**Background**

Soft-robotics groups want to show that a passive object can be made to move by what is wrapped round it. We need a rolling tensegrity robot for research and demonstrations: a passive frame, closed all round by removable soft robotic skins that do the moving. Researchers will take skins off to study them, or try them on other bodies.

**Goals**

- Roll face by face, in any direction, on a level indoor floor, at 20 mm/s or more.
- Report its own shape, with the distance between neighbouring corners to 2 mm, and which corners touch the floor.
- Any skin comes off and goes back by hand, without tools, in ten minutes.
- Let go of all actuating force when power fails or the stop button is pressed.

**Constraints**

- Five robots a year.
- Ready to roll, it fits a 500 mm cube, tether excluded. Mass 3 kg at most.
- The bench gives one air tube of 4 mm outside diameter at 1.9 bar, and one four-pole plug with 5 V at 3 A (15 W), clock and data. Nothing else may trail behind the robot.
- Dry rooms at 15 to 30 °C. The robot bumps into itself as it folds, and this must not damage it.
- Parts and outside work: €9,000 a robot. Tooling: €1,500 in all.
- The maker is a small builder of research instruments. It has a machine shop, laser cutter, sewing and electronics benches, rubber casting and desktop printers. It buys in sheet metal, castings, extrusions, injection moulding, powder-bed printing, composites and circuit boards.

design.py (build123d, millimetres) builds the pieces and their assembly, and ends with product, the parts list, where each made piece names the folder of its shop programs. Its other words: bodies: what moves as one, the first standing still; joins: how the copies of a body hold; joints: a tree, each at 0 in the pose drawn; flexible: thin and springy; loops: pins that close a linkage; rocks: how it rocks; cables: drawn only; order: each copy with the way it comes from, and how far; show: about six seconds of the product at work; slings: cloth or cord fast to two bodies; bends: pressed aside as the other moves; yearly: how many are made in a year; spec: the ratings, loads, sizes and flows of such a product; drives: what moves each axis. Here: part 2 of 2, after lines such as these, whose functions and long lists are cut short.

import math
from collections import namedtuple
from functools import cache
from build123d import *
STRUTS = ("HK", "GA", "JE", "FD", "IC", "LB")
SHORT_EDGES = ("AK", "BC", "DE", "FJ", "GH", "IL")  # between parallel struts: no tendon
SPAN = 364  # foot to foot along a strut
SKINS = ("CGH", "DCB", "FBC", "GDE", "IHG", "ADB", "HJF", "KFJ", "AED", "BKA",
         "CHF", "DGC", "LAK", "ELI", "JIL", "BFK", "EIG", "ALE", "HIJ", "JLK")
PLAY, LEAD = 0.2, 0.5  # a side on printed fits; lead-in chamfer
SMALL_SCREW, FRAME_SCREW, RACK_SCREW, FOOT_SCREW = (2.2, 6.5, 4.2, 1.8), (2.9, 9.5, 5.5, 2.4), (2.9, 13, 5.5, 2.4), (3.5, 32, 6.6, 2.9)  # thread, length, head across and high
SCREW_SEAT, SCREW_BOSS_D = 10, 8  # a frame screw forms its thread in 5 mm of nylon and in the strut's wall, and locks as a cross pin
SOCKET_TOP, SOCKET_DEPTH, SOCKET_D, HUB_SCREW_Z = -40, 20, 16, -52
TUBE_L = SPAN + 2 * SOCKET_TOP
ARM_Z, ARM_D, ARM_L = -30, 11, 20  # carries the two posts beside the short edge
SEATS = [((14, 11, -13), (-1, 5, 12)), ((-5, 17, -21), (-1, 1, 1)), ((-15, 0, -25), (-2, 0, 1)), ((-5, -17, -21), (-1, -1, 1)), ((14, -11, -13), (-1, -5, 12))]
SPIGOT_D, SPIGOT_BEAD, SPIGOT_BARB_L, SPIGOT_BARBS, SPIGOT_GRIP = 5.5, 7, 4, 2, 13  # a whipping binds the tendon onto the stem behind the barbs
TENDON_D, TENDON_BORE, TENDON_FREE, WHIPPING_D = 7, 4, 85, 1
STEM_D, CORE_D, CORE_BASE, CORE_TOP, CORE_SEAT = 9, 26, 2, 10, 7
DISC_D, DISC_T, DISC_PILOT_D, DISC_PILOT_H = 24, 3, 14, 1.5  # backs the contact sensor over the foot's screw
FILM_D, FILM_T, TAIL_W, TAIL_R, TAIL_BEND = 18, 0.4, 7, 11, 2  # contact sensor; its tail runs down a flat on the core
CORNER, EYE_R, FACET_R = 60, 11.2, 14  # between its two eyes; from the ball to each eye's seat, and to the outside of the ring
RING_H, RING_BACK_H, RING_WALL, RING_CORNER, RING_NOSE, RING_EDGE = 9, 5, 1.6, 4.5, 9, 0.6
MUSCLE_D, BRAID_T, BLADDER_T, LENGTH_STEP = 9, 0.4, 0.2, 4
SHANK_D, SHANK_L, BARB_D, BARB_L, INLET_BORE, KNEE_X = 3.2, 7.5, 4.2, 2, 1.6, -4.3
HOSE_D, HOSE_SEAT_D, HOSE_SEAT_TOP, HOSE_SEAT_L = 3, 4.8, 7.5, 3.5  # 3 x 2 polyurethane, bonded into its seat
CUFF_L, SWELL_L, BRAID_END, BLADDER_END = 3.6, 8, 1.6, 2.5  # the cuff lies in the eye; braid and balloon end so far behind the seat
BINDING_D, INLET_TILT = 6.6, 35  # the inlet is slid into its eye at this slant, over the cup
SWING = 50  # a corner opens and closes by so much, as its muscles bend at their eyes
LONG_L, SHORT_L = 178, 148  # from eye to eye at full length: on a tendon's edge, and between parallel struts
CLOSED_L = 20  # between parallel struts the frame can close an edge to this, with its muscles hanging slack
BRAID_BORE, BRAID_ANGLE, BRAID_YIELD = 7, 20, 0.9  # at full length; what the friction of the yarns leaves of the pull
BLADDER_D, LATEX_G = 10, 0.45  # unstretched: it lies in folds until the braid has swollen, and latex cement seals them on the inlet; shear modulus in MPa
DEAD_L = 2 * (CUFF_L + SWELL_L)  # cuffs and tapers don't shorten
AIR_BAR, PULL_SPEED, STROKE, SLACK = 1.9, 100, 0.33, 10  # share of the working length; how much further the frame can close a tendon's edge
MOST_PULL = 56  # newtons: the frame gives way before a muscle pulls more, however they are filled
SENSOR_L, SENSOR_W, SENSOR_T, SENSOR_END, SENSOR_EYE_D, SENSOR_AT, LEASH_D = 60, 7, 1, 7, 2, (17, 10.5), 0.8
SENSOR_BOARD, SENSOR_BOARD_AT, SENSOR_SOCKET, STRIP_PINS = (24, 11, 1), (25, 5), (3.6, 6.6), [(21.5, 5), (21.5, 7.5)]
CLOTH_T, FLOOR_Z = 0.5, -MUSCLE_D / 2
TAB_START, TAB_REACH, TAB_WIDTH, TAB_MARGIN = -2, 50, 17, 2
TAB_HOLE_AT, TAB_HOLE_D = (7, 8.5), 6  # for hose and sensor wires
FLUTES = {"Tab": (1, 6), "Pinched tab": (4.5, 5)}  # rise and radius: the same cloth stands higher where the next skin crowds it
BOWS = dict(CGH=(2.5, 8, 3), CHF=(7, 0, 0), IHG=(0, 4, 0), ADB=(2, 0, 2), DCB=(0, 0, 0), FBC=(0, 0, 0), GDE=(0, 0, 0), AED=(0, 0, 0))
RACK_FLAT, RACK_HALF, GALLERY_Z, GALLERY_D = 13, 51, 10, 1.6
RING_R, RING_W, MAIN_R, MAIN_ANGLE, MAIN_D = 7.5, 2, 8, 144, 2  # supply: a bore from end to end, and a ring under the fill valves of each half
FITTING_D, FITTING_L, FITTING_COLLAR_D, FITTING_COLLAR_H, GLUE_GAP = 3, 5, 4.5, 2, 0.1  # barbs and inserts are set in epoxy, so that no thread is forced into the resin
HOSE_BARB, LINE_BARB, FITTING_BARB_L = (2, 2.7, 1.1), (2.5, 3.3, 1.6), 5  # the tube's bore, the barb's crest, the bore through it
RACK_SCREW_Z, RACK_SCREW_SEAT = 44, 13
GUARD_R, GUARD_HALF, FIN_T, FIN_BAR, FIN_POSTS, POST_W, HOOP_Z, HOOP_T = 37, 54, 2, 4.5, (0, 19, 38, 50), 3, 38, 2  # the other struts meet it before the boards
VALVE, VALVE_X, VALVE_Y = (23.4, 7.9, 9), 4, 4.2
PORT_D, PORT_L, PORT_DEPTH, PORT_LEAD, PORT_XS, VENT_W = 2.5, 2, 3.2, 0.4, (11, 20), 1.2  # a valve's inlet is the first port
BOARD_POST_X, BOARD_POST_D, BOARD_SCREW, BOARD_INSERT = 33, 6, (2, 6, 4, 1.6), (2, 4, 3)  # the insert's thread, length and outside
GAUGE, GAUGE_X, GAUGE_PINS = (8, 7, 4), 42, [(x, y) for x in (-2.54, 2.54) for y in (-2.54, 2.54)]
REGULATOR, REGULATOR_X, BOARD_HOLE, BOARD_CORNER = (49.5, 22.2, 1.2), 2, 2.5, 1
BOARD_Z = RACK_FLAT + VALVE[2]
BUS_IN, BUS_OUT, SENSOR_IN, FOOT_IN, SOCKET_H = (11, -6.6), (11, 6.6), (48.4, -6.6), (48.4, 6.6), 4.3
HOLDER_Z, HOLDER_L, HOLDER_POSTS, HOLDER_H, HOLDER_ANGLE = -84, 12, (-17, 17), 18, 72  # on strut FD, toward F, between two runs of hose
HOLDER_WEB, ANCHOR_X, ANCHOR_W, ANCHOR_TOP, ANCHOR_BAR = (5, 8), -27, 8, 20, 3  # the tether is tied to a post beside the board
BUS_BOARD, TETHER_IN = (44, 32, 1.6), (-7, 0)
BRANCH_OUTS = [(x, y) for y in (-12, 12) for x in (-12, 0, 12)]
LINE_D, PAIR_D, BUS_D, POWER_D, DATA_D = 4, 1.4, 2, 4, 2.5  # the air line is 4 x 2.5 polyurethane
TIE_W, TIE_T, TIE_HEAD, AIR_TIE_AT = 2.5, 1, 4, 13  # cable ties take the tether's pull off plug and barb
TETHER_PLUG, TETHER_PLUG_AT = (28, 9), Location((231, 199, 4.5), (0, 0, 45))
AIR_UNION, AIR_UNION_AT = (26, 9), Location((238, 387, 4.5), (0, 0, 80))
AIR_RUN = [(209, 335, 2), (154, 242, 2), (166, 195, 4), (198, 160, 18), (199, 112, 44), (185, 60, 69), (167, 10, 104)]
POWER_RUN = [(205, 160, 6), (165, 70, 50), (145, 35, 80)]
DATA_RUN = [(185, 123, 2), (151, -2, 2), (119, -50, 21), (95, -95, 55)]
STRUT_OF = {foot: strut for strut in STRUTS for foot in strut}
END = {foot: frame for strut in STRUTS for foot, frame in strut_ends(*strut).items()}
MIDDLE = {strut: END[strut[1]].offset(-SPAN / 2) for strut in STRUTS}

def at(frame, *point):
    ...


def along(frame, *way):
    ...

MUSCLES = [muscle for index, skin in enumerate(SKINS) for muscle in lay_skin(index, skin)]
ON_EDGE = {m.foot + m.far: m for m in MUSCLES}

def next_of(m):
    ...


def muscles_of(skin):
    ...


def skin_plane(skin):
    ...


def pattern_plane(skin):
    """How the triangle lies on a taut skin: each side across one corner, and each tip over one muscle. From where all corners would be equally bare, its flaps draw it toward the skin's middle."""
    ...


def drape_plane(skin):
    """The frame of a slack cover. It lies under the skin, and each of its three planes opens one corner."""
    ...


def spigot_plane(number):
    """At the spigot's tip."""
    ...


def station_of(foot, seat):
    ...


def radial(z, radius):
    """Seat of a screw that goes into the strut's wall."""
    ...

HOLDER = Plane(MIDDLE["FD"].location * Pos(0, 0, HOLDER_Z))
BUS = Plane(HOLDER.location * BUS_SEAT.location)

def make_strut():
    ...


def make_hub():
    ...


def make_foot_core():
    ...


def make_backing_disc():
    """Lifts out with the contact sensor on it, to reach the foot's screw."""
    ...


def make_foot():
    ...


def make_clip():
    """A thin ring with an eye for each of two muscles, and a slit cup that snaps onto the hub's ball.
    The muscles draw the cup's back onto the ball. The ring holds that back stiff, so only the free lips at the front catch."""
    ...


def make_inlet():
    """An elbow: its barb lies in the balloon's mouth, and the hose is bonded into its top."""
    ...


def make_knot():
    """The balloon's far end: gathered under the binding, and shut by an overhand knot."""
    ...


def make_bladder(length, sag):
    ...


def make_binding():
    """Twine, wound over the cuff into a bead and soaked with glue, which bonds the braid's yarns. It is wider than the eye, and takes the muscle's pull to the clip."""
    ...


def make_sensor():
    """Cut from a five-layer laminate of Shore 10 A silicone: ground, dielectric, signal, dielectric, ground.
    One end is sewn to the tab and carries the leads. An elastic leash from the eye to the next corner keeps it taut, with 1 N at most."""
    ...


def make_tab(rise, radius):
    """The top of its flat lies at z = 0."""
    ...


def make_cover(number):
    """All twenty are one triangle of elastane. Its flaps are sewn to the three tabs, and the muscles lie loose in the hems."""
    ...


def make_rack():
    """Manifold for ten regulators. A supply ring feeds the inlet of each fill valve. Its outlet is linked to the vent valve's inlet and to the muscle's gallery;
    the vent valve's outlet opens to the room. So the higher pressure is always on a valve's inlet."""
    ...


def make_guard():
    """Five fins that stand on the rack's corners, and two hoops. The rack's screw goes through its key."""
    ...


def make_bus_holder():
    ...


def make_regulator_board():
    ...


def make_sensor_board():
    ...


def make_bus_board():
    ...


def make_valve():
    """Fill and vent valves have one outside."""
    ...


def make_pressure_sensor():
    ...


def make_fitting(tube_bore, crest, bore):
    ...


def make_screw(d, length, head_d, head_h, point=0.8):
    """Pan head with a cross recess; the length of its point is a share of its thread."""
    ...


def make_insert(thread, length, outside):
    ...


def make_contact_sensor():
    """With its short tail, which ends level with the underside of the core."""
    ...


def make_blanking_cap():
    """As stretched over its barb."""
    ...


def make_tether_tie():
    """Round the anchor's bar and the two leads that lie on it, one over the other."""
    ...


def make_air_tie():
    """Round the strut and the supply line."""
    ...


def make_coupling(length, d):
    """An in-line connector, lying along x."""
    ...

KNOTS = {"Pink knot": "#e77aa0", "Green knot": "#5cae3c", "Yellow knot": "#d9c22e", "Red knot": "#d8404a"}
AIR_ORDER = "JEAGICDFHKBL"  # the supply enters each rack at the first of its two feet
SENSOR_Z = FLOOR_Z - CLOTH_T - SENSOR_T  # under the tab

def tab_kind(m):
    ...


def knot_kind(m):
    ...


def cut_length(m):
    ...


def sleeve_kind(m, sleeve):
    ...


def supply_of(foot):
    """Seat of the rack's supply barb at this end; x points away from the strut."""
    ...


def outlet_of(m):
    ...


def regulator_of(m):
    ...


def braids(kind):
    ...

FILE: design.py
def bladders(kind):
    return [m.line.location * Pos((m.span - m.length) / 2, 0) * make_bladder(m.length, m.sag) for m in MUSCLES if sleeve_kind(m, "bladder") == kind]


def tabs(kind):
    return [m.mouth.offset(FLOOR_Z).location * make_tab(*FLUTES[kind]) for m in MUSCLES if tab_kind(m) == kind]


def knots(kind, knot):
    return [m.knot.location * knot for m in MUSCLES if knot_kind(m) == kind]


def cover(number):
    skin = SKINS[number - 1]
    return skin_plane(skin).location * (drape_plane if skin in BOWS else pattern_plane)(skin).location * make_cover(number)


if __name__ == "__main__":
    strut, hub, core, disc, film, foot = make_strut(), make_hub(), make_foot_core(), make_backing_disc(), make_contact_sensor(), make_foot()
    clip, inlet, knot, binding = make_clip(), make_inlet(), make_knot(), make_binding()
    rack, guard, regulator, valve, gauge = make_rack(), make_guard(), make_regulator_board(), make_valve(), make_pressure_sensor()
    sensor, sensor_board, hose_barb, line_barb = make_sensor(), make_sensor_board(), make_fitting(*HOSE_BARB), make_fitting(*LINE_BARB)
    small_screw, frame_screw, rack_screw, foot_screw = (make_screw(*size) for size in (SMALL_SCREW, FRAME_SCREW, RACK_SCREW, FOOT_SCREW))
    regulator_screw, post_insert = make_screw(*BOARD_SCREW, point=0.15), make_insert(*BOARD_INSERT)
    assembly = Compound(children=[
        *[frame.location * strut for frame in MIDDLE.values()],  # Strut
        *[frame.location * hub for frame in END.values()],  # Hub
        *[frame.location * radial(HUB_SCREW_Z, SCREW_SEAT).location * frame_screw for frame in END.values()],  # Frame screw
        *[frame.location * core for frame in END.values()],  # Foot core
        *[frame.offset(CORE_SEAT).location * foot_screw for frame in END.values()],  # Foot screw
        *[frame.offset(CORE_TOP).location * disc for frame in END.values()],  # Backing disc
        *[frame.offset(CORE_TOP + DISC_T).location * film for frame in END.values()],  # Contact sensor
        *[frame.location * foot for frame in END.values()],  # Foot
        *[frame.location * rack for frame in MIDDLE.values()],  # Rack
        *[frame.location * guard for frame in MIDDLE.values()],  # Guard
        *[frame.location * radial(RACK_SCREW_Z, RACK_SCREW_SEAT).location * rack_screw for frame in MIDDLE.values()],  # Rack screw
        *[supply_of(end).location * line_barb for end in END],  # Line barb
        *[outlet_of(m) * hose_barb for m in MUSCLES],  # Hose barb
        *[regulator_of(m) * Pos(BOARD_POST_X, 0) * post_insert for m in MUSCLES],  # Post insert
        *[regulator_of(m) * regulator for m in MUSCLES],  # Regulator board
        *[regulator_of(m) * Pos(0, -VALVE_Y) * valve for m in MUSCLES],  # Valve
        *[regulator_of(m) * Pos(0, VALVE_Y) * valve for m in MUSCLES],  # Vent valve
        *[regulator_of(m) * Pos(GAUGE_X, 0) * gauge for m in MUSCLES],  # Pressure sensor
        *[regulator_of(m) * Pos(BOARD_POST_X, 0, REGULATOR[2]) * regulator_screw for m in MUSCLES],  # Regulator screw
        HOLDER.location * make_bus_holder(),  # Bus holder-1
        HOLDER.location * radial(0, SCREW_SEAT).location * frame_screw,  # Frame screw
        BUS.location * make_bus_board(),  # Bus board-1
        *[BUS.location * Pos(x, 0, BUS_BOARD[2]) * small_screw for x in HOLDER_POSTS],  # Board screw
        supply_of(AIR_ORDER[-1]).location * make_blanking_cap(),  # Blanking cap-1
        BUS.location * Plane((ANCHOR_X, 0, ANCHOR_TOP), (0, 0, 1), (1, 0, 0)).location * make_tether_tie(),  # Tether tie-1
        supply_of(AIR_ORDER[0]).location * Pos(-MAIN_R, 0, AIR_TIE_AT) * make_air_tie(),  # Air line tie-1
        *[m.clip.location * clip for m in MUSCLES],  # Clip
        *[m.mouth.location * inlet for m in MUSCLES],  # Inlet
        *knots("Pink knot", knot),  # Pink knot
        *knots("Green knot", knot),  # Green knot
        *knots("Yellow knot", knot),  # Yellow knot
        *knots("Red knot", knot),  # Red knot
        *[end.location * binding for m in MUSCLES for end in (m.mouth, m.knot)],  # Binding
        *tabs("Tab"),  # Tab
        *tabs("Pinched tab"),  # Pinched tab
        *[m.mouth.location * Pos(*SENSOR_BOARD_AT, FLOOR_Z) * sensor_board for m in MUSCLES],  # Sensor board
        *[m.mouth.location * Pos(*SENSOR_AT, SENSOR_Z) * sensor for m in MUSCLES],  # Strain sensor 60
        *braids("Braid 124"),  # Braid 124
        *braids("Braid 128"),  # Braid 128
        *braids("Braid 132"),  # Braid 132
        *braids("Braid 140"),  # Braid 140
        *braids("Braid 144"),  # Braid 144
        *braids("Braid 148"),  # Braid 148
        *braids("Braid 152"),  # Braid 152
        *braids("Bowed braid 155"),  # Bowed braid 155
        *braids("Braid 156"),  # Braid 156
        *braids("Braid 160"),  # Braid 160
        *braids("Braid 164"),  # Braid 164
        *braids("Braid 172"),  # Braid 172
        *braids("Short braid 76"),  # Short braid 76
        *braids("Short braid 92"),  # Short braid 92
        *braids("Short braid 104"),  # Short braid 104
        *braids("Bowed short braid 106"),  # Bowed short braid 106
        *braids("Short braid 112"),  # Short braid 112
        *braids("Short braid 120"),  # Short braid 120
        *braids("Short braid 140"),  # Short braid 140
        *bladders("Bladder 124"),  # Bladder 124
        *bladders("Bladder 128"),  # Bladder 128
        *bladders("Bladder 132"),  # Bladder 132
        *bladders("Bladder 140"),  # Bladder 140
        *bladders("Bladder 144"),  # Bladder 144
        *bladders("Bladder 148"),  # Bladder 148
        *bladders("Bladder 152"),  # Bladder 152
        *bladders("Bowed bladder 155"),  # Bowed bladder 155
        *bladders("Bladder 156"),  # Bladder 156
        *bladders("Bladder 160"),  # Bladder 160
        *bladders("Bladder 164"),  # Bladder 164
        *bladders("Bladder 172"),  # Bladder 172
        *bladders("Short bladder 76"),  # Short bladder 76
        *bladders("Short bladder 92"),  # Short bladder 92
        *bladders("Short bladder 104"),  # Short bladder 104
        *bladders("Bowed short bladder 106"),  # Bowed short bladder 106
        *bladders("Short bladder 112"),  # Short bladder 112
        *bladders("Short bladder 120"),  # Short bladder 120
        *bladders("Short bladder 140"),  # Short bladder 140
        cover(1),  # Cover 1-1
        cover(2),  # Cover 2-1
        cover(3),  # Cover 3-1
        cover(4),  # Cover 4-1
        cover(5),  # Cover 5-1
        cover(6),  # Cover 6-1
        cover(7),  # Cover 7-1
        cover(8),  # Cover 8-1
        cover(9),  # Cover 9-1
        cover(10),  # Cover 10-1
        cover(11),  # Cover 11-1
        cover(12),  # Cover 12-1
        cover(13),  # Cover 13-1
        cover(14),  # Cover 14-1
        cover(15),  # Cover 15-1
        cover(16),  # Cover 16-1
        cover(17),  # Cover 17-1
        cover(18),  # Cover 18-1
        cover(19),  # Cover 19-1
        cover(20),  # Cover 20-1
        TETHER_PLUG_AT * make_coupling(*TETHER_PLUG),  # Tether plug-1
        AIR_UNION_AT * make_coupling(*AIR_UNION),  # Air union-1
    ])


# ================================================================ product
FOOT_NO = {foot: k + 1 for k, foot in enumerate(END)}
STRUT_NO = {strut: k + 1 for k, strut in enumerate(STRUTS)}
KINDS = dict(braid=lambda m: sleeve_kind(m, "braid"), bladder=lambda m: sleeve_kind(m, "bladder"), knot=knot_kind, tab=tab_kind)
NUMBERED = dict(clip="Clip", inlet="Inlet", board="Sensor board", sensor="Strain sensor 60",
                regulator="Regulator board", fill="Valve", vent="Vent valve", gauge="Pressure sensor", screw="Regulator screw", nut="Post insert", barb="Hose barb")


@cache
def copies_of(number):
    m = MUSCLES[number - 1]
    return dict({role: f"{kind(m)}-{sum(kind(other) == kind(m) for other in MUSCLES[:number])}" for role, kind in KINDS.items()},
                **{role: f"{piece}-{number}" for role, piece in NUMBERED.items()}, cover=f"Cover {SKINS.index(m.skin) + 1}-1",
                near=f"Binding-{2 * number - 1}", far=f"Binding-{2 * number}")


def named(m, roles):
    """The copies that play these roles for one muscle."""
    return [copies_of(m.number)[role] for role in roles.split()]


def strut_body(foot):
    return f"strut {STRUT_OF[foot]}"


def axis_of(m):
    return f"rack {STRUT_OF[m.foot]} air muscle {m.foot}{m.far}"


def pull(stroke):
    """Newtons of one muscle at the full supply, with this share of its working length drawn in: the braid's pull, less what it takes to stretch the bladder.
    93 N at full length, 42 N at half of STROKE, 4 N at its end."""
    cos, widest = (1 - stroke) * math.cos(math.radians(BRAID_ANGLE)), BRAID_BORE / math.sin(math.radians(BRAID_ANGLE))
    sin = math.sqrt(1 - cos ** 2)
    stretch = max(widest * sin / BLADDER_D, 1)
    braid = BRAID_YIELD * AIR_BAR / 10 * math.pi * widest ** 2 / 4 * (3 * cos ** 2 - 1)
    return braid - LATEX_G * math.pi * BLADDER_T * widest * (stretch - stretch ** -3) * cos / sin


def travel_of(m):
    """From this pose to the shortest that the edge gets, and to the muscle's full length. Where the frame closes an edge further than the muscle's stroke, the muscle hangs slack."""
    full = cut_length(m)
    shortest = CLOSED_L if full == SHORT_L else min(full - STROKE * (full - DEAD_L), m.span) - SLACK
    return [round(shortest - m.span), round(full - m.span)]


def put(copies, way=None, travel=0):
    return {"put": copies} if way is None else {"put": copies, "from": way, "travel": travel}


def aside(name, steps, way, travel):
    return [{"group": name, "steps": steps}, put([f"@{name}"], way, travel)]


# ---------------------------------------------------------------- bodies and joins
HOLDER_SCREW = f"Frame screw-{len(END) + 1}"
BUS_SCREWS = [f"Board screw-{k + 1}" for k in range(len(HOLDER_POSTS))]
bodies = {f"strut {strut}": [f"{piece}-{k}" for piece in ("Strut", "Rack", "Guard", "Rack screw")] for strut, k in STRUT_NO.items()}
bodies[strut_body("F")] += ["Bus holder-1", HOLDER_SCREW, "Bus board-1", *BUS_SCREWS, "Tether tie-1"]
bodies[strut_body(AIR_ORDER[0])].append("Air line tie-1")
bodies[strut_body(AIR_ORDER[-1])].append("Blanking cap-1")
joins, slings = [["Blanking cap-1", f"Line barb-{FOOT_NO[AIR_ORDER[-1]]}", "press"]], []
joins += [["Tether tie-1", "Bus holder-1", "tie"], ["Air line tie-1", f"Strut-{STRUT_NO[STRUT_OF[AIR_ORDER[0]]]}", "tie"]]
for foot, k in FOOT_NO.items():
    bodies[strut_body(foot)] += [f"{piece}-{k}" for piece in ("Hub", "Frame screw", "Foot core", "Foot screw", "Backing disc", "Contact sensor", "Foot", "Line barb")]
    joins += [[f"Foot-{k}", f"Foot core-{k}", "snap"], [f"Contact sensor-{k}", f"Backing disc-{k}", "glue"], [f"Line barb-{k}", f"Rack-{STRUT_NO[STRUT_OF[foot]]}", "glue"]]
# A skin comes off without tools: pull its three clips off their balls, and its hoses and leads off the racks.
for m in MUSCLES:
    before, after = next_of(next_of(m)), next_of(m)
    bodies[strut_body(m.foot)] += named(m, "regulator fill vent gauge screw nut barb")
    bodies[f"corner {m.number}"] = named(m, "clip inlet near sensor tab board") + named(before, "far")
    bodies[f"muscle {m.number}"] = named(m, "braid bladder knot")
    joins += [[copy, f"Rack-{STRUT_NO[STRUT_OF[m.foot]]}", "glue"] for copy in named(m, "nut barb")]
    for how, pairs in dict(glue=("tab clip", "board tab", "bladder inlet", "near clip"), sew=("sensor tab",), tie=("near braid", "near bladder", "near inlet", "far braid", "far bladder"),
                           solder=("fill regulator", "vent regulator", "gauge regulator")).items():
        joins += [[*named(m, pair), how] for pair in pairs]
    joins.append([*named(m, "far"), *named(after, "clip"), "glue"])
    slings += [[sleeve_copy, f"corner {m.number}", f"corner {after.number}"] for sleeve_copy in named(m, "braid bladder")]
for first, _, last in map(muscles_of, SKINS):
    bodies[f"corner {first.number}"] += named(first, "cover")
    joins += [[*named(m, "cover tab"), "sew"] for m in (first, last)]
    slings.append([*named(first, "cover"), f"corner {first.number}", f"corner {last.number}"])

# ---------------------------------------------------------------- joints
# Each corner swivels on its ball, its muscle shortens, and the muscle's knotted end bends in the next corner's eye.
# A skin hangs on the first strut that reaches it; its last eye closes its triangle, and its other balls carry a new strut or close a loop.
# Every corner swings SWING each way. A clip tilts 28 degrees or more, and 24 toward its lips where the neck is thick.
joints, loops, reached, hung = [], [], [STRUTS[0]], set()
for strut in reached:
    for first in (m for m in MUSCLES if m.foot in strut and m.skin not in hung):
        hung.add(first.skin)
        for before, m in ((None, first), (first, next_of(first)), (next_of(first), next_of(next_of(first)))):
            corner, ball = f"corner {m.number}", dict(type="ball", at=m.clip.origin, axis=m.clip.z_dir)
            if before is None:
                joints.append(dict(name=f"ball {m.number}", on=strut_body(m.foot), moves=corner, **ball))
            else:
                swing = [round(m.corner - CORNER + side * SWING) for side in (-1, 1)]
                eye = dict(type="hinge") if before is first else dict(type="turn-slide", range={"slide": [-PLAY, PLAY], "turn": swing})
                joints.append(dict(name=f"eye {m.number}", on=f"muscle {before.number}", moves=corner, at=before.knot.origin, axis=before.knot.z_dir, **eye))
                if STRUT_OF[m.foot] in reached:
                    loops.append(dict(between=[strut_body(m.foot), corner], **ball))
                else:
                    joints.append(dict(name=f"ball {m.number}", on=corner, moves=strut_body(m.foot), **ball))
                    reached.append(STRUT_OF[m.foot])
            joints.append(dict(name=axis_of(m), type="slide", on=corner, moves=f"muscle {m.number}", at=m.knot.origin, axis=m.line.x_dir,
                               range=travel_of(m), holds_by="load"))
        loops.append(dict(between=[f"muscle {m.number}", f"corner {first.number}"], at=m.knot.origin, axis=m.knot.z_dir))

LEADING = [ON_EDGE[edge] for edge in "AB AD AE AL BD BF BK CB CG DC ED FC FK GD GE HC HF HG HI HJ IE IG IJ JF JK JL KA LE LI LK".split()]


# ---------------------------------------------------------------- order of assembly
def rack_steps(strut):
    """Valves and pressure sensors are pushed into their ports one by one, and soldered only when the board is screwed down over their pins."""
    steps = [put([f"Rack-{STRUT_NO[strut]}"])]
    for foot in strut:
        muscles = [m for m in MUSCLES if m.foot == foot]
        steps.append(put([f"Line barb-{FOOT_NO[foot]}", *(copy for m in muscles for copy in named(m, "barb"))], END[foot].z_dir, 2 * FITTING_L))
        for m in muscles:
            steps += [put(named(m, roles), station_of(foot, m.seat).z_dir, VALVE[2] + PORT_L) for roles in ("nut fill vent gauge", "regulator", "screw")]
    if AIR_ORDER[-1] in strut:
        steps.append(put(["Blanking cap-1"], END[AIR_ORDER[-1]].z_dir, 2 * FITTING_BARB_L))
    return steps + [put([f"Guard-{STRUT_NO[strut]}"], MIDDLE[strut].z_dir, 2 * GUARD_HALF + FITTING_BARB_L)]


def strut_steps(strut):
    k, frame, screw_way = STRUT_NO[strut], MIDDLE[strut], 2 * FRAME_SCREW[1]
    steps = [put([f"Strut-{k}"]), *aside(f"rack {strut}", rack_steps(strut), frame.z_dir, TUBE_L), put([f"Rack screw-{k}"], frame.x_dir, GUARD_R + RACK_SCREW[1])]
    if "F" in strut:
        steps += [put(["Bus holder-1"], END["F"].z_dir, TUBE_L / 2), put([HOLDER_SCREW], frame.x_dir, screw_way),
                  put(["Bus board-1"], BUS.z_dir, HOLDER_H), put(BUS_SCREWS, BUS.z_dir, 2 * SMALL_SCREW[1])]
    for foot in strut:
        n, end = FOOT_NO[foot], END[foot]
        steps += [put([f"Hub-{n}"], end.z_dir, 2 * SOCKET_DEPTH), put([f"Frame screw-{n}"], end.x_dir, screw_way)]
        steps += [put([f"{piece}-{n}"], end.z_dir, 2 * FOOT_SCREW[1]) for piece in ("Foot core", "Foot screw", "Backing disc", "Contact sensor")]
    return steps


def skin_steps(skin):
    """On a flat triangular jig. Each muscle is drawn through its two eyes and bound, and its bindings are pulled back into their seats. The cover is folded over them and sewn."""
    up, muscles = skin_plane(skin).z_dir, muscles_of(skin)
    steps = [put([copy for m in muscles for copy in named(m, "clip")], up, RING_H)]
    for m in muscles:
        tilt = dict(at=at(m.mouth, FACET_R - EYE_R - RING_WALL / 2, 0), axis=m.mouth.y_dir, angle=INLET_TILT)
        steps.append(dict(put(named(m, "inlet"), along(m.mouth, Vector(-1, 0).rotate(Axis.Y, INLET_TILT)), 2 * SHANK_L), turn=tilt))
    steps += [put([copy for m in muscles for copy in named(m, role)], way, 2 * RING_H) for role, way in (("tab", -up), ("sensor", -up), ("board", up))]
    steps += [{"put": named(m, roles), "in_place": how} for m in muscles for roles, how in (("braid", "threaded"), ("bladder knot", "threaded"), ("near far", "wound"))]
    return steps + [{"put": named(muscles[0], "cover"), "in_place": "opened"}]


order = [step for strut in STRUTS for step in aside(f"fitted strut {strut}", strut_steps(strut), -MIDDLE[strut].x_dir, SPAN / 2)]  # held in a jig until the tendons are on
order.append({"put": ["Tether tie-1", "Air line tie-1"], "in_place": "tied"})
for k, skin in enumerate(SKINS):
    order += aside(f"skin {k + 1}", skin_steps(skin), skin_plane(skin).z_dir, SOCKET_DEPTH)
order += [put([f"Foot-{k}"], END[foot].z_dir, SOCKET_DEPTH) for foot, k in FOOT_NO.items()]
order.append(put(["Tether plug-1", "Air union-1"], [0, 0, 1], SOCKET_DEPTH))


# ---------------------------------------------------------------- tendons, hoses and wires
def way_point(body, frame, point, way):
    return [body, at(frame, *point), along(frame, *way)]


def backward(points):
    return [[body, point, -way] for body, point, way in points[::-1]]


def cable(d, finish, *stretches):
    return {"d": d, "finish": finish, "through": [point for stretch in stretches for point in stretch]}


UP, DOWN, OUTWARD, INWARD = (0, 0, 1), (0, 0, -1), (1, 0, 0), (-1, 0, 0)
CLEAR_RUN = SPAN / 2 + SOCKET_TOP - SOCKET_DEPTH - 15  # from the strut's middle to where hoses and wires leave it
WIRE_LOOP = [((12, 10.5, 1), (-2, 0, 1)), ((7, 10.5, 9), INWARD), ((4.5, 10, 5), (1, -1, -6)), ((6.5, 9.5, FLOOR_Z), (1, 0, -3))]
WIRE_RUN = [((CLEAR_RUN, -2.5, 15), INWARD), ((RACK_HALF + 13, -2, 17), (-1, 0, 1))]
BUS_BOW, HOSE_ARCH, LEASH_END = 35, 7, (4, 6)
LINE_STRAIGHT, LINE_BEND = 18, 14  # a line from rack to rack leaves its barbs so, and has slack for every pose
SEAM_HOSES = {"BD": 0.5, "BC": 0.5, "GC": 0.45}  # these lie on their seam so far along it before they turn inward
WIRE_COLOURS = [("#c8322c", "#1fa6a0"), ("#1fa6a0", "#d8d8d0"), ("#c8322c", "#202020")]


def spigot_of(foot, far):
    return Plane(END[foot].location * spigot_plane(min(ON_EDGE[foot + far].seat, next_of(ON_EDGE[far + foot]).seat)).location)


def tendon(a, b):
    """Latex tube, pushed over both barbs of two spigots and stretched between them; and the whipping behind the barbs at each end."""
    ends = []
    for foot, far in ((a, b), (b, a)):
        spigot = spigot_of(foot, far)
        taut = (spigot_of(far, foot).origin - spigot.origin).normalized()
        ends.append([way_point(strut_body(foot), spigot, (0, 0, -SPIGOT_GRIP), UP), [strut_body(foot), spigot.origin + taut * TENDON_D, taut]])
        turns = [(Vector((TENDON_D + WHIPPING_D) / 2, 0, -SPIGOT_BARBS * SPIGOT_BARB_L - WHIPPING_D * (1 + k / 4)), 90 * k) for k in range(9)]
        yield cable(WHIPPING_D, "#e8e4d8", [way_point(strut_body(foot), spigot, point.rotate(Axis.Z, turn), Vector(0, 1).rotate(Axis.Z, turn)) for point, turn in turns])
    assert (spigot_of(a, b).origin - spigot_of(b, a).origin).length > 1.2 * TENDON_FREE, "slack tendon"
    yield cable(TENDON_D, "#cdbf9c rubber", ends[0], backward(ends[1]))


def into_socket(foot, seat, place):
    """The last stretch of a lead, down into a socket of a regulator board."""
    return [way_point(strut_body(foot), station_of(foot, seat), (*place, BOARD_Z + REGULATOR[2] + SOCKET_H), DOWN)]


def through_seam(edge, share, lift=0):
    m, twin = ON_EDGE[edge], ON_EDGE[edge[::-1]]
    out = (m.line.z_dir + twin.line.z_dir).normalized()
    return [[f"corner {m.number}", (at(m.line, share * m.span, 0) + at(twin.line, (1 - share) * twin.span, 0)) / 2 + out * lift, m.line.x_dir if lift else -out]]


def hose(m):
    """From its seat in the inlet, in an arch and down through the tab, along the strut and over its barb."""
    corner, strut, face, edge = f"corner {m.number}", strut_body(m.foot), station_of(m.foot, m.seat), m.foot + m.far
    seat, hole = Vector(KNEE_X, 0, HOSE_SEAT_TOP), Vector(TAB_HOLE_AT[0] + 1, TAB_HOLE_AT[1] - 1, HOSE_SEAT_TOP)
    if edge in SEAM_HOSES:
        arch = [point for share, lift in ((0.3, MUSCLE_D), (SEAM_HOSES[edge], 0)) for point in through_seam(edge, share, lift)]
    else:
        arch = [way_point(corner, m.mouth, (seat + hole) / 2 + (0, 0, HOSE_ARCH), hole - seat), way_point(corner, m.mouth, (hole.X, hole.Y, FLOOR_Z), DOWN)]
    return cable(HOSE_D, "clear", [way_point(corner, m.mouth, seat - (0, 0, HOSE_SEAT_L), UP), way_point(corner, m.mouth, seat, UP)], arch,
                 [way_point(strut, face, (CLEAR_RUN, 0, GALLERY_Z + 2), INWARD), way_point(strut, face, (RACK_HALF + FITTING_COLLAR_H + 1, 0, GALLERY_Z), INWARD)])


def sensor_wires(m):
    """Supply pair and signal pair: out from under the cloth in a loop, down through the tab, along the strut."""
    socket = Vector(*SENSOR_BOARD_AT, FLOOR_Z + SENSOR_BOARD[2] + PAIR_D) + Vector(SENSOR_SOCKET)
    for shift, colour in zip((-PAIR_D / 2, PAIR_D / 2), WIRE_COLOURS[m.number % len(WIRE_COLOURS)]):
        yield cable(PAIR_D, colour, [way_point(f"corner {m.number}", m.mouth, Vector(point) + (0, shift, 0), way) for point, way in [(socket, INWARD), *WIRE_LOOP]],
                    [way_point(strut_body(m.foot), station_of(m.foot, m.seat), Vector(point) + (0, shift, 0), way) for point, way in WIRE_RUN],
                    into_socket(m.foot, m.seat, (SENSOR_IN[0], SENSOR_IN[1] + shift)))


def strip_leads(m):
    """Signal and ground leave as a twisted pair from the end of the strain sensor that is sewn to the tab, so that no stroke pulls at them, and go round the tab's end to the board.
    The leash runs from the other end to the next corner's tab."""
    corner, level, after = f"corner {m.number}", SENSOR_Z + SENSOR_T / 2, next_of(m)
    side, pins = SENSOR_AT[1] + SENSOR_W / 2, sum(map(Vector, STRIP_PINS), Vector()) / 2
    run = [((SENSOR_AT[0] + SENSOR_END, side, level), (1, 1, 0)), ((TAB_REACH, side + 1, level), OUTWARD), ((TAB_REACH, side, 0), INWARD),
           (Vector(*SENSOR_BOARD_AT, FLOOR_Z + SENSOR_BOARD[2]) + pins, DOWN)]
    yield cable(PAIR_D, "#202020", [way_point(corner, m.mouth, *point) for point in run])
    eye, end = at(m.mouth, SENSOR_AT[0] + SENSOR_L - SENSOR_END / 2, SENSOR_AT[1], level), at(after.mouth, *LEASH_END, level)
    yield cable(LEASH_D, "white rubber", [[corner, eye, (end - eye).normalized()], [f"corner {after.number}", end, (end - eye).normalized()]])


def foot_leads(foot):
    """From the tail of the contact sensor, between the two corners on the short edge, to the first regulator of that end."""
    run = [((TAIL_R + FILM_T, 0, CORE_BASE), DOWN), ((ARM_L + 3, 0, ARM_Z), DOWN), ((SOCKET_D, 0, CLEAR_RUN - SPAN / 2), DOWN)]
    return cable(PAIR_D, "#202020", [way_point(strut_body(foot), END[foot], *point) for point in run], into_socket(foot, 0, FOOT_IN))


def bus_leads(strut, branch):
    """One branch from the bus board, in a slack bow past the middle of the robot, then jumpers from board to board, under the guard's bars."""
    chain = [(foot, seat) for foot in reversed(strut) for seat in reversed(range(len(SEATS)))]
    start = way_point(strut_body("F"), BUS, (*branch, BUS_BOARD[2] + SOCKET_H), UP)
    end = into_socket(*chain[0], BUS_IN)
    middle = sum((frame.origin for frame in MIDDLE.values()), Vector()) / len(STRUTS)
    above = way_point(end[0][0], station_of(*chain[0]), (*BUS_IN, GUARD_R + 3 * BUS_D), DOWN)
    yield cable(BUS_D, "#b8b8b8", [start, [strut_body("F"), middle + BUS.x_dir * BUS_BOW, (end[0][1] - start[1]).normalized()], above], end)
    window = [Vector(point).rotate(Axis.X, -180 / len(SEATS)) for point in ((BUS_OUT[0], 0, GUARD_R - FIN_BAR - BUS_D), (0, 1, 0))]
    for here, there in zip(chain, chain[1:]):
        under = [way_point(strut_body(here[0]), station_of(*here), *window)] if here[0] == there[0] else []
        yield cable(BUS_D, "#b8b8b8", backward(into_socket(*here, BUS_OUT)), under, into_socket(*there, BUS_IN))


def off_barb(foot, straight=LINE_STRAIGHT, bend=LINE_BEND):
    """A supply line leaves its barb and bends away from the strut."""
    run = [((0, 0, FITTING_COLLAR_H + 1), UP), ((0, 0, straight), UP), ((bend, 0, straight + bend), OUTWARD)]
    return [way_point(strut_body(foot), supply_of(foot), *point) for point in run]


def over_bench(connector, length, run):
    frame, ground = Plane(connector), f"strut {STRUTS[0]}"
    points = [at(frame, -length / 2, 0, 0), *map(Vector, run)]
    return [way_point(ground, frame, (-length / 2, 0, 0), INWARD)] + [[ground, here, (after - before).normalized()] for before, here, after in zip(points, points[1:], points[2:])]


def over_anchor(height, shift):
    """A lead of the tether runs over the anchor, under its tie, and curves down into its half of the plug."""
    run = [((ANCHOR_X + x, 0, ANCHOR_TOP + height), OUTWARD) for x in (-ANCHOR_W, ANCHOR_W / 2)] + [((TETHER_IN[0] + shift, TETHER_IN[1], 2 * SOCKET_H), DOWN)]
    return [way_point(strut_body("F"), BUS, *point) for point in run]


ROUND_STRUT = [way_point(strut_body("J"), END["J"], *point) for point in (((55, -15, -55), (-3, -1, -1)), ((-5, -30, -90), (-3, 0, -1)))]

# Supply, stop button and master controller stand on the bench. The stop button cuts the 5 V and dumps the supply air. Without current every fill valve shuts and
# every vent valve opens, so a stop, a blown fuse or a pulled plug lets the muscles go; a regulator that hears nothing on the bus does the same.
# Rail: 5 V, 3 A, by the white lead to the bus board; clock and data by the coloured lead. Six branches fused at 0.75 A, one a strut, chained through its ten regulator boards.
# Each muscle: a fill and a vent valve, switched by two MOSFETs of its regulator board, which they are soldered to, as is its pressure sensor. A coil pulls in with 0.1 A,
# one a strut at a time, and is then held by pulses that draw 0.025 A. Ten vents, four fills, one pull-in and the electronics take 0.48 A a branch, 2.9 A in all.
# Each strain sensor: strip leads to its sensor board; a supply pair and a signal pair from there to the regulator board. Each contact sensor: one pair to a regulator board.
# Air: 1.9 bar by the clear line through the six racks in turn, to a cap on the last; one hose from each regulator to its muscle. There are no brakes: with both valves shut the air holds.
# On the racks each tube is pushed over a brass barb a third wider than its bore.
cables = [
    *[cord for edge in ON_EDGE if edge[0] < edge[1] and edge not in SHORT_EDGES for cord in tendon(*edge)],
    *map(hose, MUSCLES), *map(foot_leads, END), *[wire for m in MUSCLES for wire in (*strip_leads(m), *sensor_wires(m))],
    *[lead for strut, branch in zip(STRUTS, BRANCH_OUTS) for lead in bus_leads(strut, branch)],
    *[cable(LINE_D, "clear", off_barb(a), backward(off_barb(b))) for a, b in zip(AIR_ORDER[1::2], AIR_ORDER[2::2])],
    cable(LINE_D, "clear", over_bench(AIR_UNION_AT, AIR_UNION[0], AIR_RUN), through_seam("FJ", 0.3), ROUND_STRUT, backward(off_barb(AIR_ORDER[0], AIR_TIE_AT + TIE_W, 3 * LINE_D))),
    cable(POWER_D, "#dcdcd8", over_bench(TETHER_PLUG_AT, TETHER_PLUG[0], POWER_RUN), through_seam("FJ", 0.55), over_anchor(POWER_D / 2, -POWER_D / 2)),
    cable(DATA_D, "#b0a4b0", over_bench(TETHER_PLUG_AT, TETHER_PLUG[0], DATA_RUN), through_seam("HF", 0.3), over_anchor(POWER_D + DATA_D / 2, DATA_D)),
]

# ---------------------------------------------------------------- show
# A step off H, I and J fills AB, AE, BF, CG, EG, EI, EL, FH, IJ and KL, and FK, HJ and JL at half their pressure. The weight passes over H and I at 1 bar,
# half of the supply, and it falls onto G, vents, and springs back.
# These figures are for 2.65 kg, with the bladders, the yarns' friction, the cloth (0.05 N/mm an edge) and the sensors (0.02 N/mm); with cloth twice and sensors
# three times as stiff it tips at 1.2 bar. No muscle pulls more than 17 N, the clips tilt 27 degrees, the corners open from 22 to 94 degrees, and IL closes to 45.
STEP = dict(AB=-28, HF=-22, LK=-13, BD=3, CB=43, ED=42, HG=34)
LEAN, TIP, ROLL = -5, -30, -33

# As a filled edge shortens, its sleeves give way to the hub and the foot's stem that come toward them.
bends = [[soft, f"{hard}-{FOOT_NO[way[0]]}"] for edge, travel in STEP.items() for hard, room in (("Hub", 0), ("Foot core", 2 * EYE_R)) if -travel > room
         for way in (edge, edge[::-1]) for soft in named(ON_EDGE[way], "braid bladder")]


def pulling(share):
    return {axis_of(ON_EDGE[edge]): share * travel for edge, travel in STEP.items()}


BRAID_COLOURS = {76: "#2b3fa8", 92: "#2f4aa8", 104: "#6a3f90", 112: "#2d6f86", 120: "#2f55c0", 124: "#2a5a8c", 128: "#2f7570", 132: "#2f55c0",
                 140: "#b866ac", 144: "#7b62c4", 148: "#7d8544", 152: "#55489e", 156: "#6a4fb0", 160: "#2a5a8c", 164: "#2f7570", 172: "#4f3f96", "GH": "#6a3f90", "CH": "#2d6f86"}
BALLOON = f"latex twisting balloon {BLADDER_D}, knotted and cut to its braid"  # bladder and knot are one balloon
TAPPING_SCREWS = {"Board screw": SMALL_SCREW, "Frame screw": FRAME_SCREW, "Rack screw": RACK_SCREW, "Foot screw": FOOT_SCREW}
product = {
    "name": "Tensegrity robot with",
    "yearly": 5,
    "pieces": {
        "Strut": {"folder": "strut", "material": "aluminium 6061-T6", "finish": "aluminium"},
        "Hub": {"folder": "hub", "material": "PA12", "finish": "#cfc8b8 plastic"},
        "Foot core": {"folder": "foot_core", "material": "PA12", "finish": "#2328a8 plastic"},
        "Backing disc": {"folder": "backing_disc", "material": "PA12", "finish": "#2328a8 plastic"},
        "Foot": {"folder": "foot", "material": "silicone", "finish": "#6fa8e0 rubber"},
        "Clip": {"folder": "clip", "material": "PA12", "finish": "#2328a8 plastic", "flexible": True},
        "Inlet": {"folder": "inlet", "material": "PA12", "finish": "black paint"},
        **{name: {"folder": name.lower().replace(" ", "_"), "material": "fabric", "finish": "#c4b99e fabric"} for name in FLUTES},
        **{f"Cover {k + 1}": {"folder": f"cover_{k + 1:02}", "material": "fabric", "finish": "#e6e6e2 fabric"} for k in range(len(SKINS))},
        "Strain sensor 60": {"folder": "strain_sensor_60", "material": "silicone", "finish": "#3a3a3c rubber"},
        "Rack": {"folder": "rack", "material": "resin", "finish": "grey plastic"},
        "Guard": {"folder": "guard", "material": "PA12", "finish": "#cfc8b8 plastic"},
        "Bus holder": {"folder": "bus_holder", "material": "PA12", "finish": "#cfc8b8 plastic"},
        "Regulator board": {"folder": "regulator_board", "material": "FR4", "finish": "green"},
        "Sensor board": {"folder": "sensor_board", "material": "FR4", "finish": "green"},
        "Bus board": {"folder": "bus_board", "material": "FR4", "finish": "green"},
        **{sleeve_kind(m, "braid"): {"bought": f"expandable polyester sleeve, bore {BRAID_BORE} at a lay of {BRAID_ANGLE} degrees, cut {cut_length(m) + 2 * BRAID_END:.0f} long",
                                     "material": "fabric", "finish": f"{BRAID_COLOURS[m.foot + m.far if m.sag else m.length]} fabric"} for m in MUSCLES},
        **{sleeve_kind(m, "bladder"): {"bought": BALLOON, "material": "rubber NR", "finish": "pink rubber"} for m in MUSCLES},
        **{name: {"bought": BALLOON, "material": "rubber NR", "finish": f"{colour} rubber"} for name, colour in KNOTS.items()},
        "Binding": {"bought": "polyester whipping twine 0.5", "material": "fabric", "finish": "#26262c fabric"},
        **{name: {"bought": f"8 mm two-way solenoid valve, normally {rest}, 5 V 0.5 W, 2.07 bar", "material": "PBT-GF30", "finish": "black plastic", "grams": 4.5}
           for name, rest in (("Valve", "shut"), ("Vent valve", "open"))},
        **{name: {"bought": f"barb fitting with plain stem {FITTING_D}, for tube {outside} x {barb[0]}", "material": "brass C360", "finish": "brass"}
           for name, outside, barb in (("Hose barb", HOSE_D, HOSE_BARB), ("Line barb", LINE_D, LINE_BARB))},
        "Pressure sensor": {"bought": "gauge pressure sensor 5 V, 0 to 4 bar, analogue", "material": "PBT-GF30", "finish": "black plastic", "grams": 0.6},
        "Contact sensor": {"bought": "force-sensing resistor film 18, short tail", "material": "PET", "finish": "black plastic", "grams": 0.2},
        "Post insert": {"bought": f"INSERT M{BOARD_INSERT[0]}x{BOARD_INSERT[1]}"},
        "Regulator screw": {"bought": f"ISO7045 M{BOARD_SCREW[0]}x{BOARD_SCREW[1]}"},
        **{name: {"bought": f"TAPPING {size[0]}x{size[1]}"} for name, size in TAPPING_SCREWS.items()},
        "Blanking cap": {"bought": "push-on end cap, bore 2.5", "material": "rubber EPDM", "finish": "black rubber"},
        **{name: {"bought": f"cable tie {TIE_W} x 100", "material": "PA6", "finish": "white plastic", "flexible": True} for name in ("Tether tie", "Air line tie")},
        "Tether plug": {"bought": "four-pole in-line connector, 5 V 3 A", "material": "PA6", "finish": "white plastic", "grams": 4},
        "Air union": {"bought": "push-in straight union for 4 mm tube", "material": "PBT-GF30", "finish": "white plastic", "grams": 3},
    },
    "bodies": bodies, "joins": joins, "joints": joints, "loops": loops, "slings": slings, "bends": bends, "order": order, "cables": cables,
    "drives": [{"joint": axis_of(m), "by": named(m, "inlet bladder"), "rated": round(2 * pull(STROKE / 2)), "peak": round(2 * pull(0)), "speed": PULL_SPEED} for m in LEADING],
    "rocks": {"axis": (END["I"].origin - END["H"].origin).normalized(), "centre": (END["H"].origin + END["I"].origin) / 2, "range": [ROLL, 0]},
    "show": [{"move": {**pulling(1), "rock": LEAN}, "seconds": 2}, {"move": {"rock": TIP}, "seconds": 1}, {"move": {**pulling(0), "rock": ROLL}, "seconds": 1.5}],
    "spec": {"grams": 2600,  # an estimate
             "volts": 5, "watts": 15,
             "flows": [{"of": "air", "bar": AIR_BAR, "bore": LINE_BARB[2] - PLAY, "in": at(supply_of(a), 0, 0, FITTING_BARB_L), "out": at(supply_of(b), 0, 0, FITTING_BARB_L)}
                       for a, b in zip(AIR_ORDER[:-2:2], AIR_ORDER[1::2])],
             "loads": [{"in": "Rack-1", "bar": AIR_BAR}, {"joint": axis_of(LEADING[0]), "newtons": MOST_PULL}]},
}
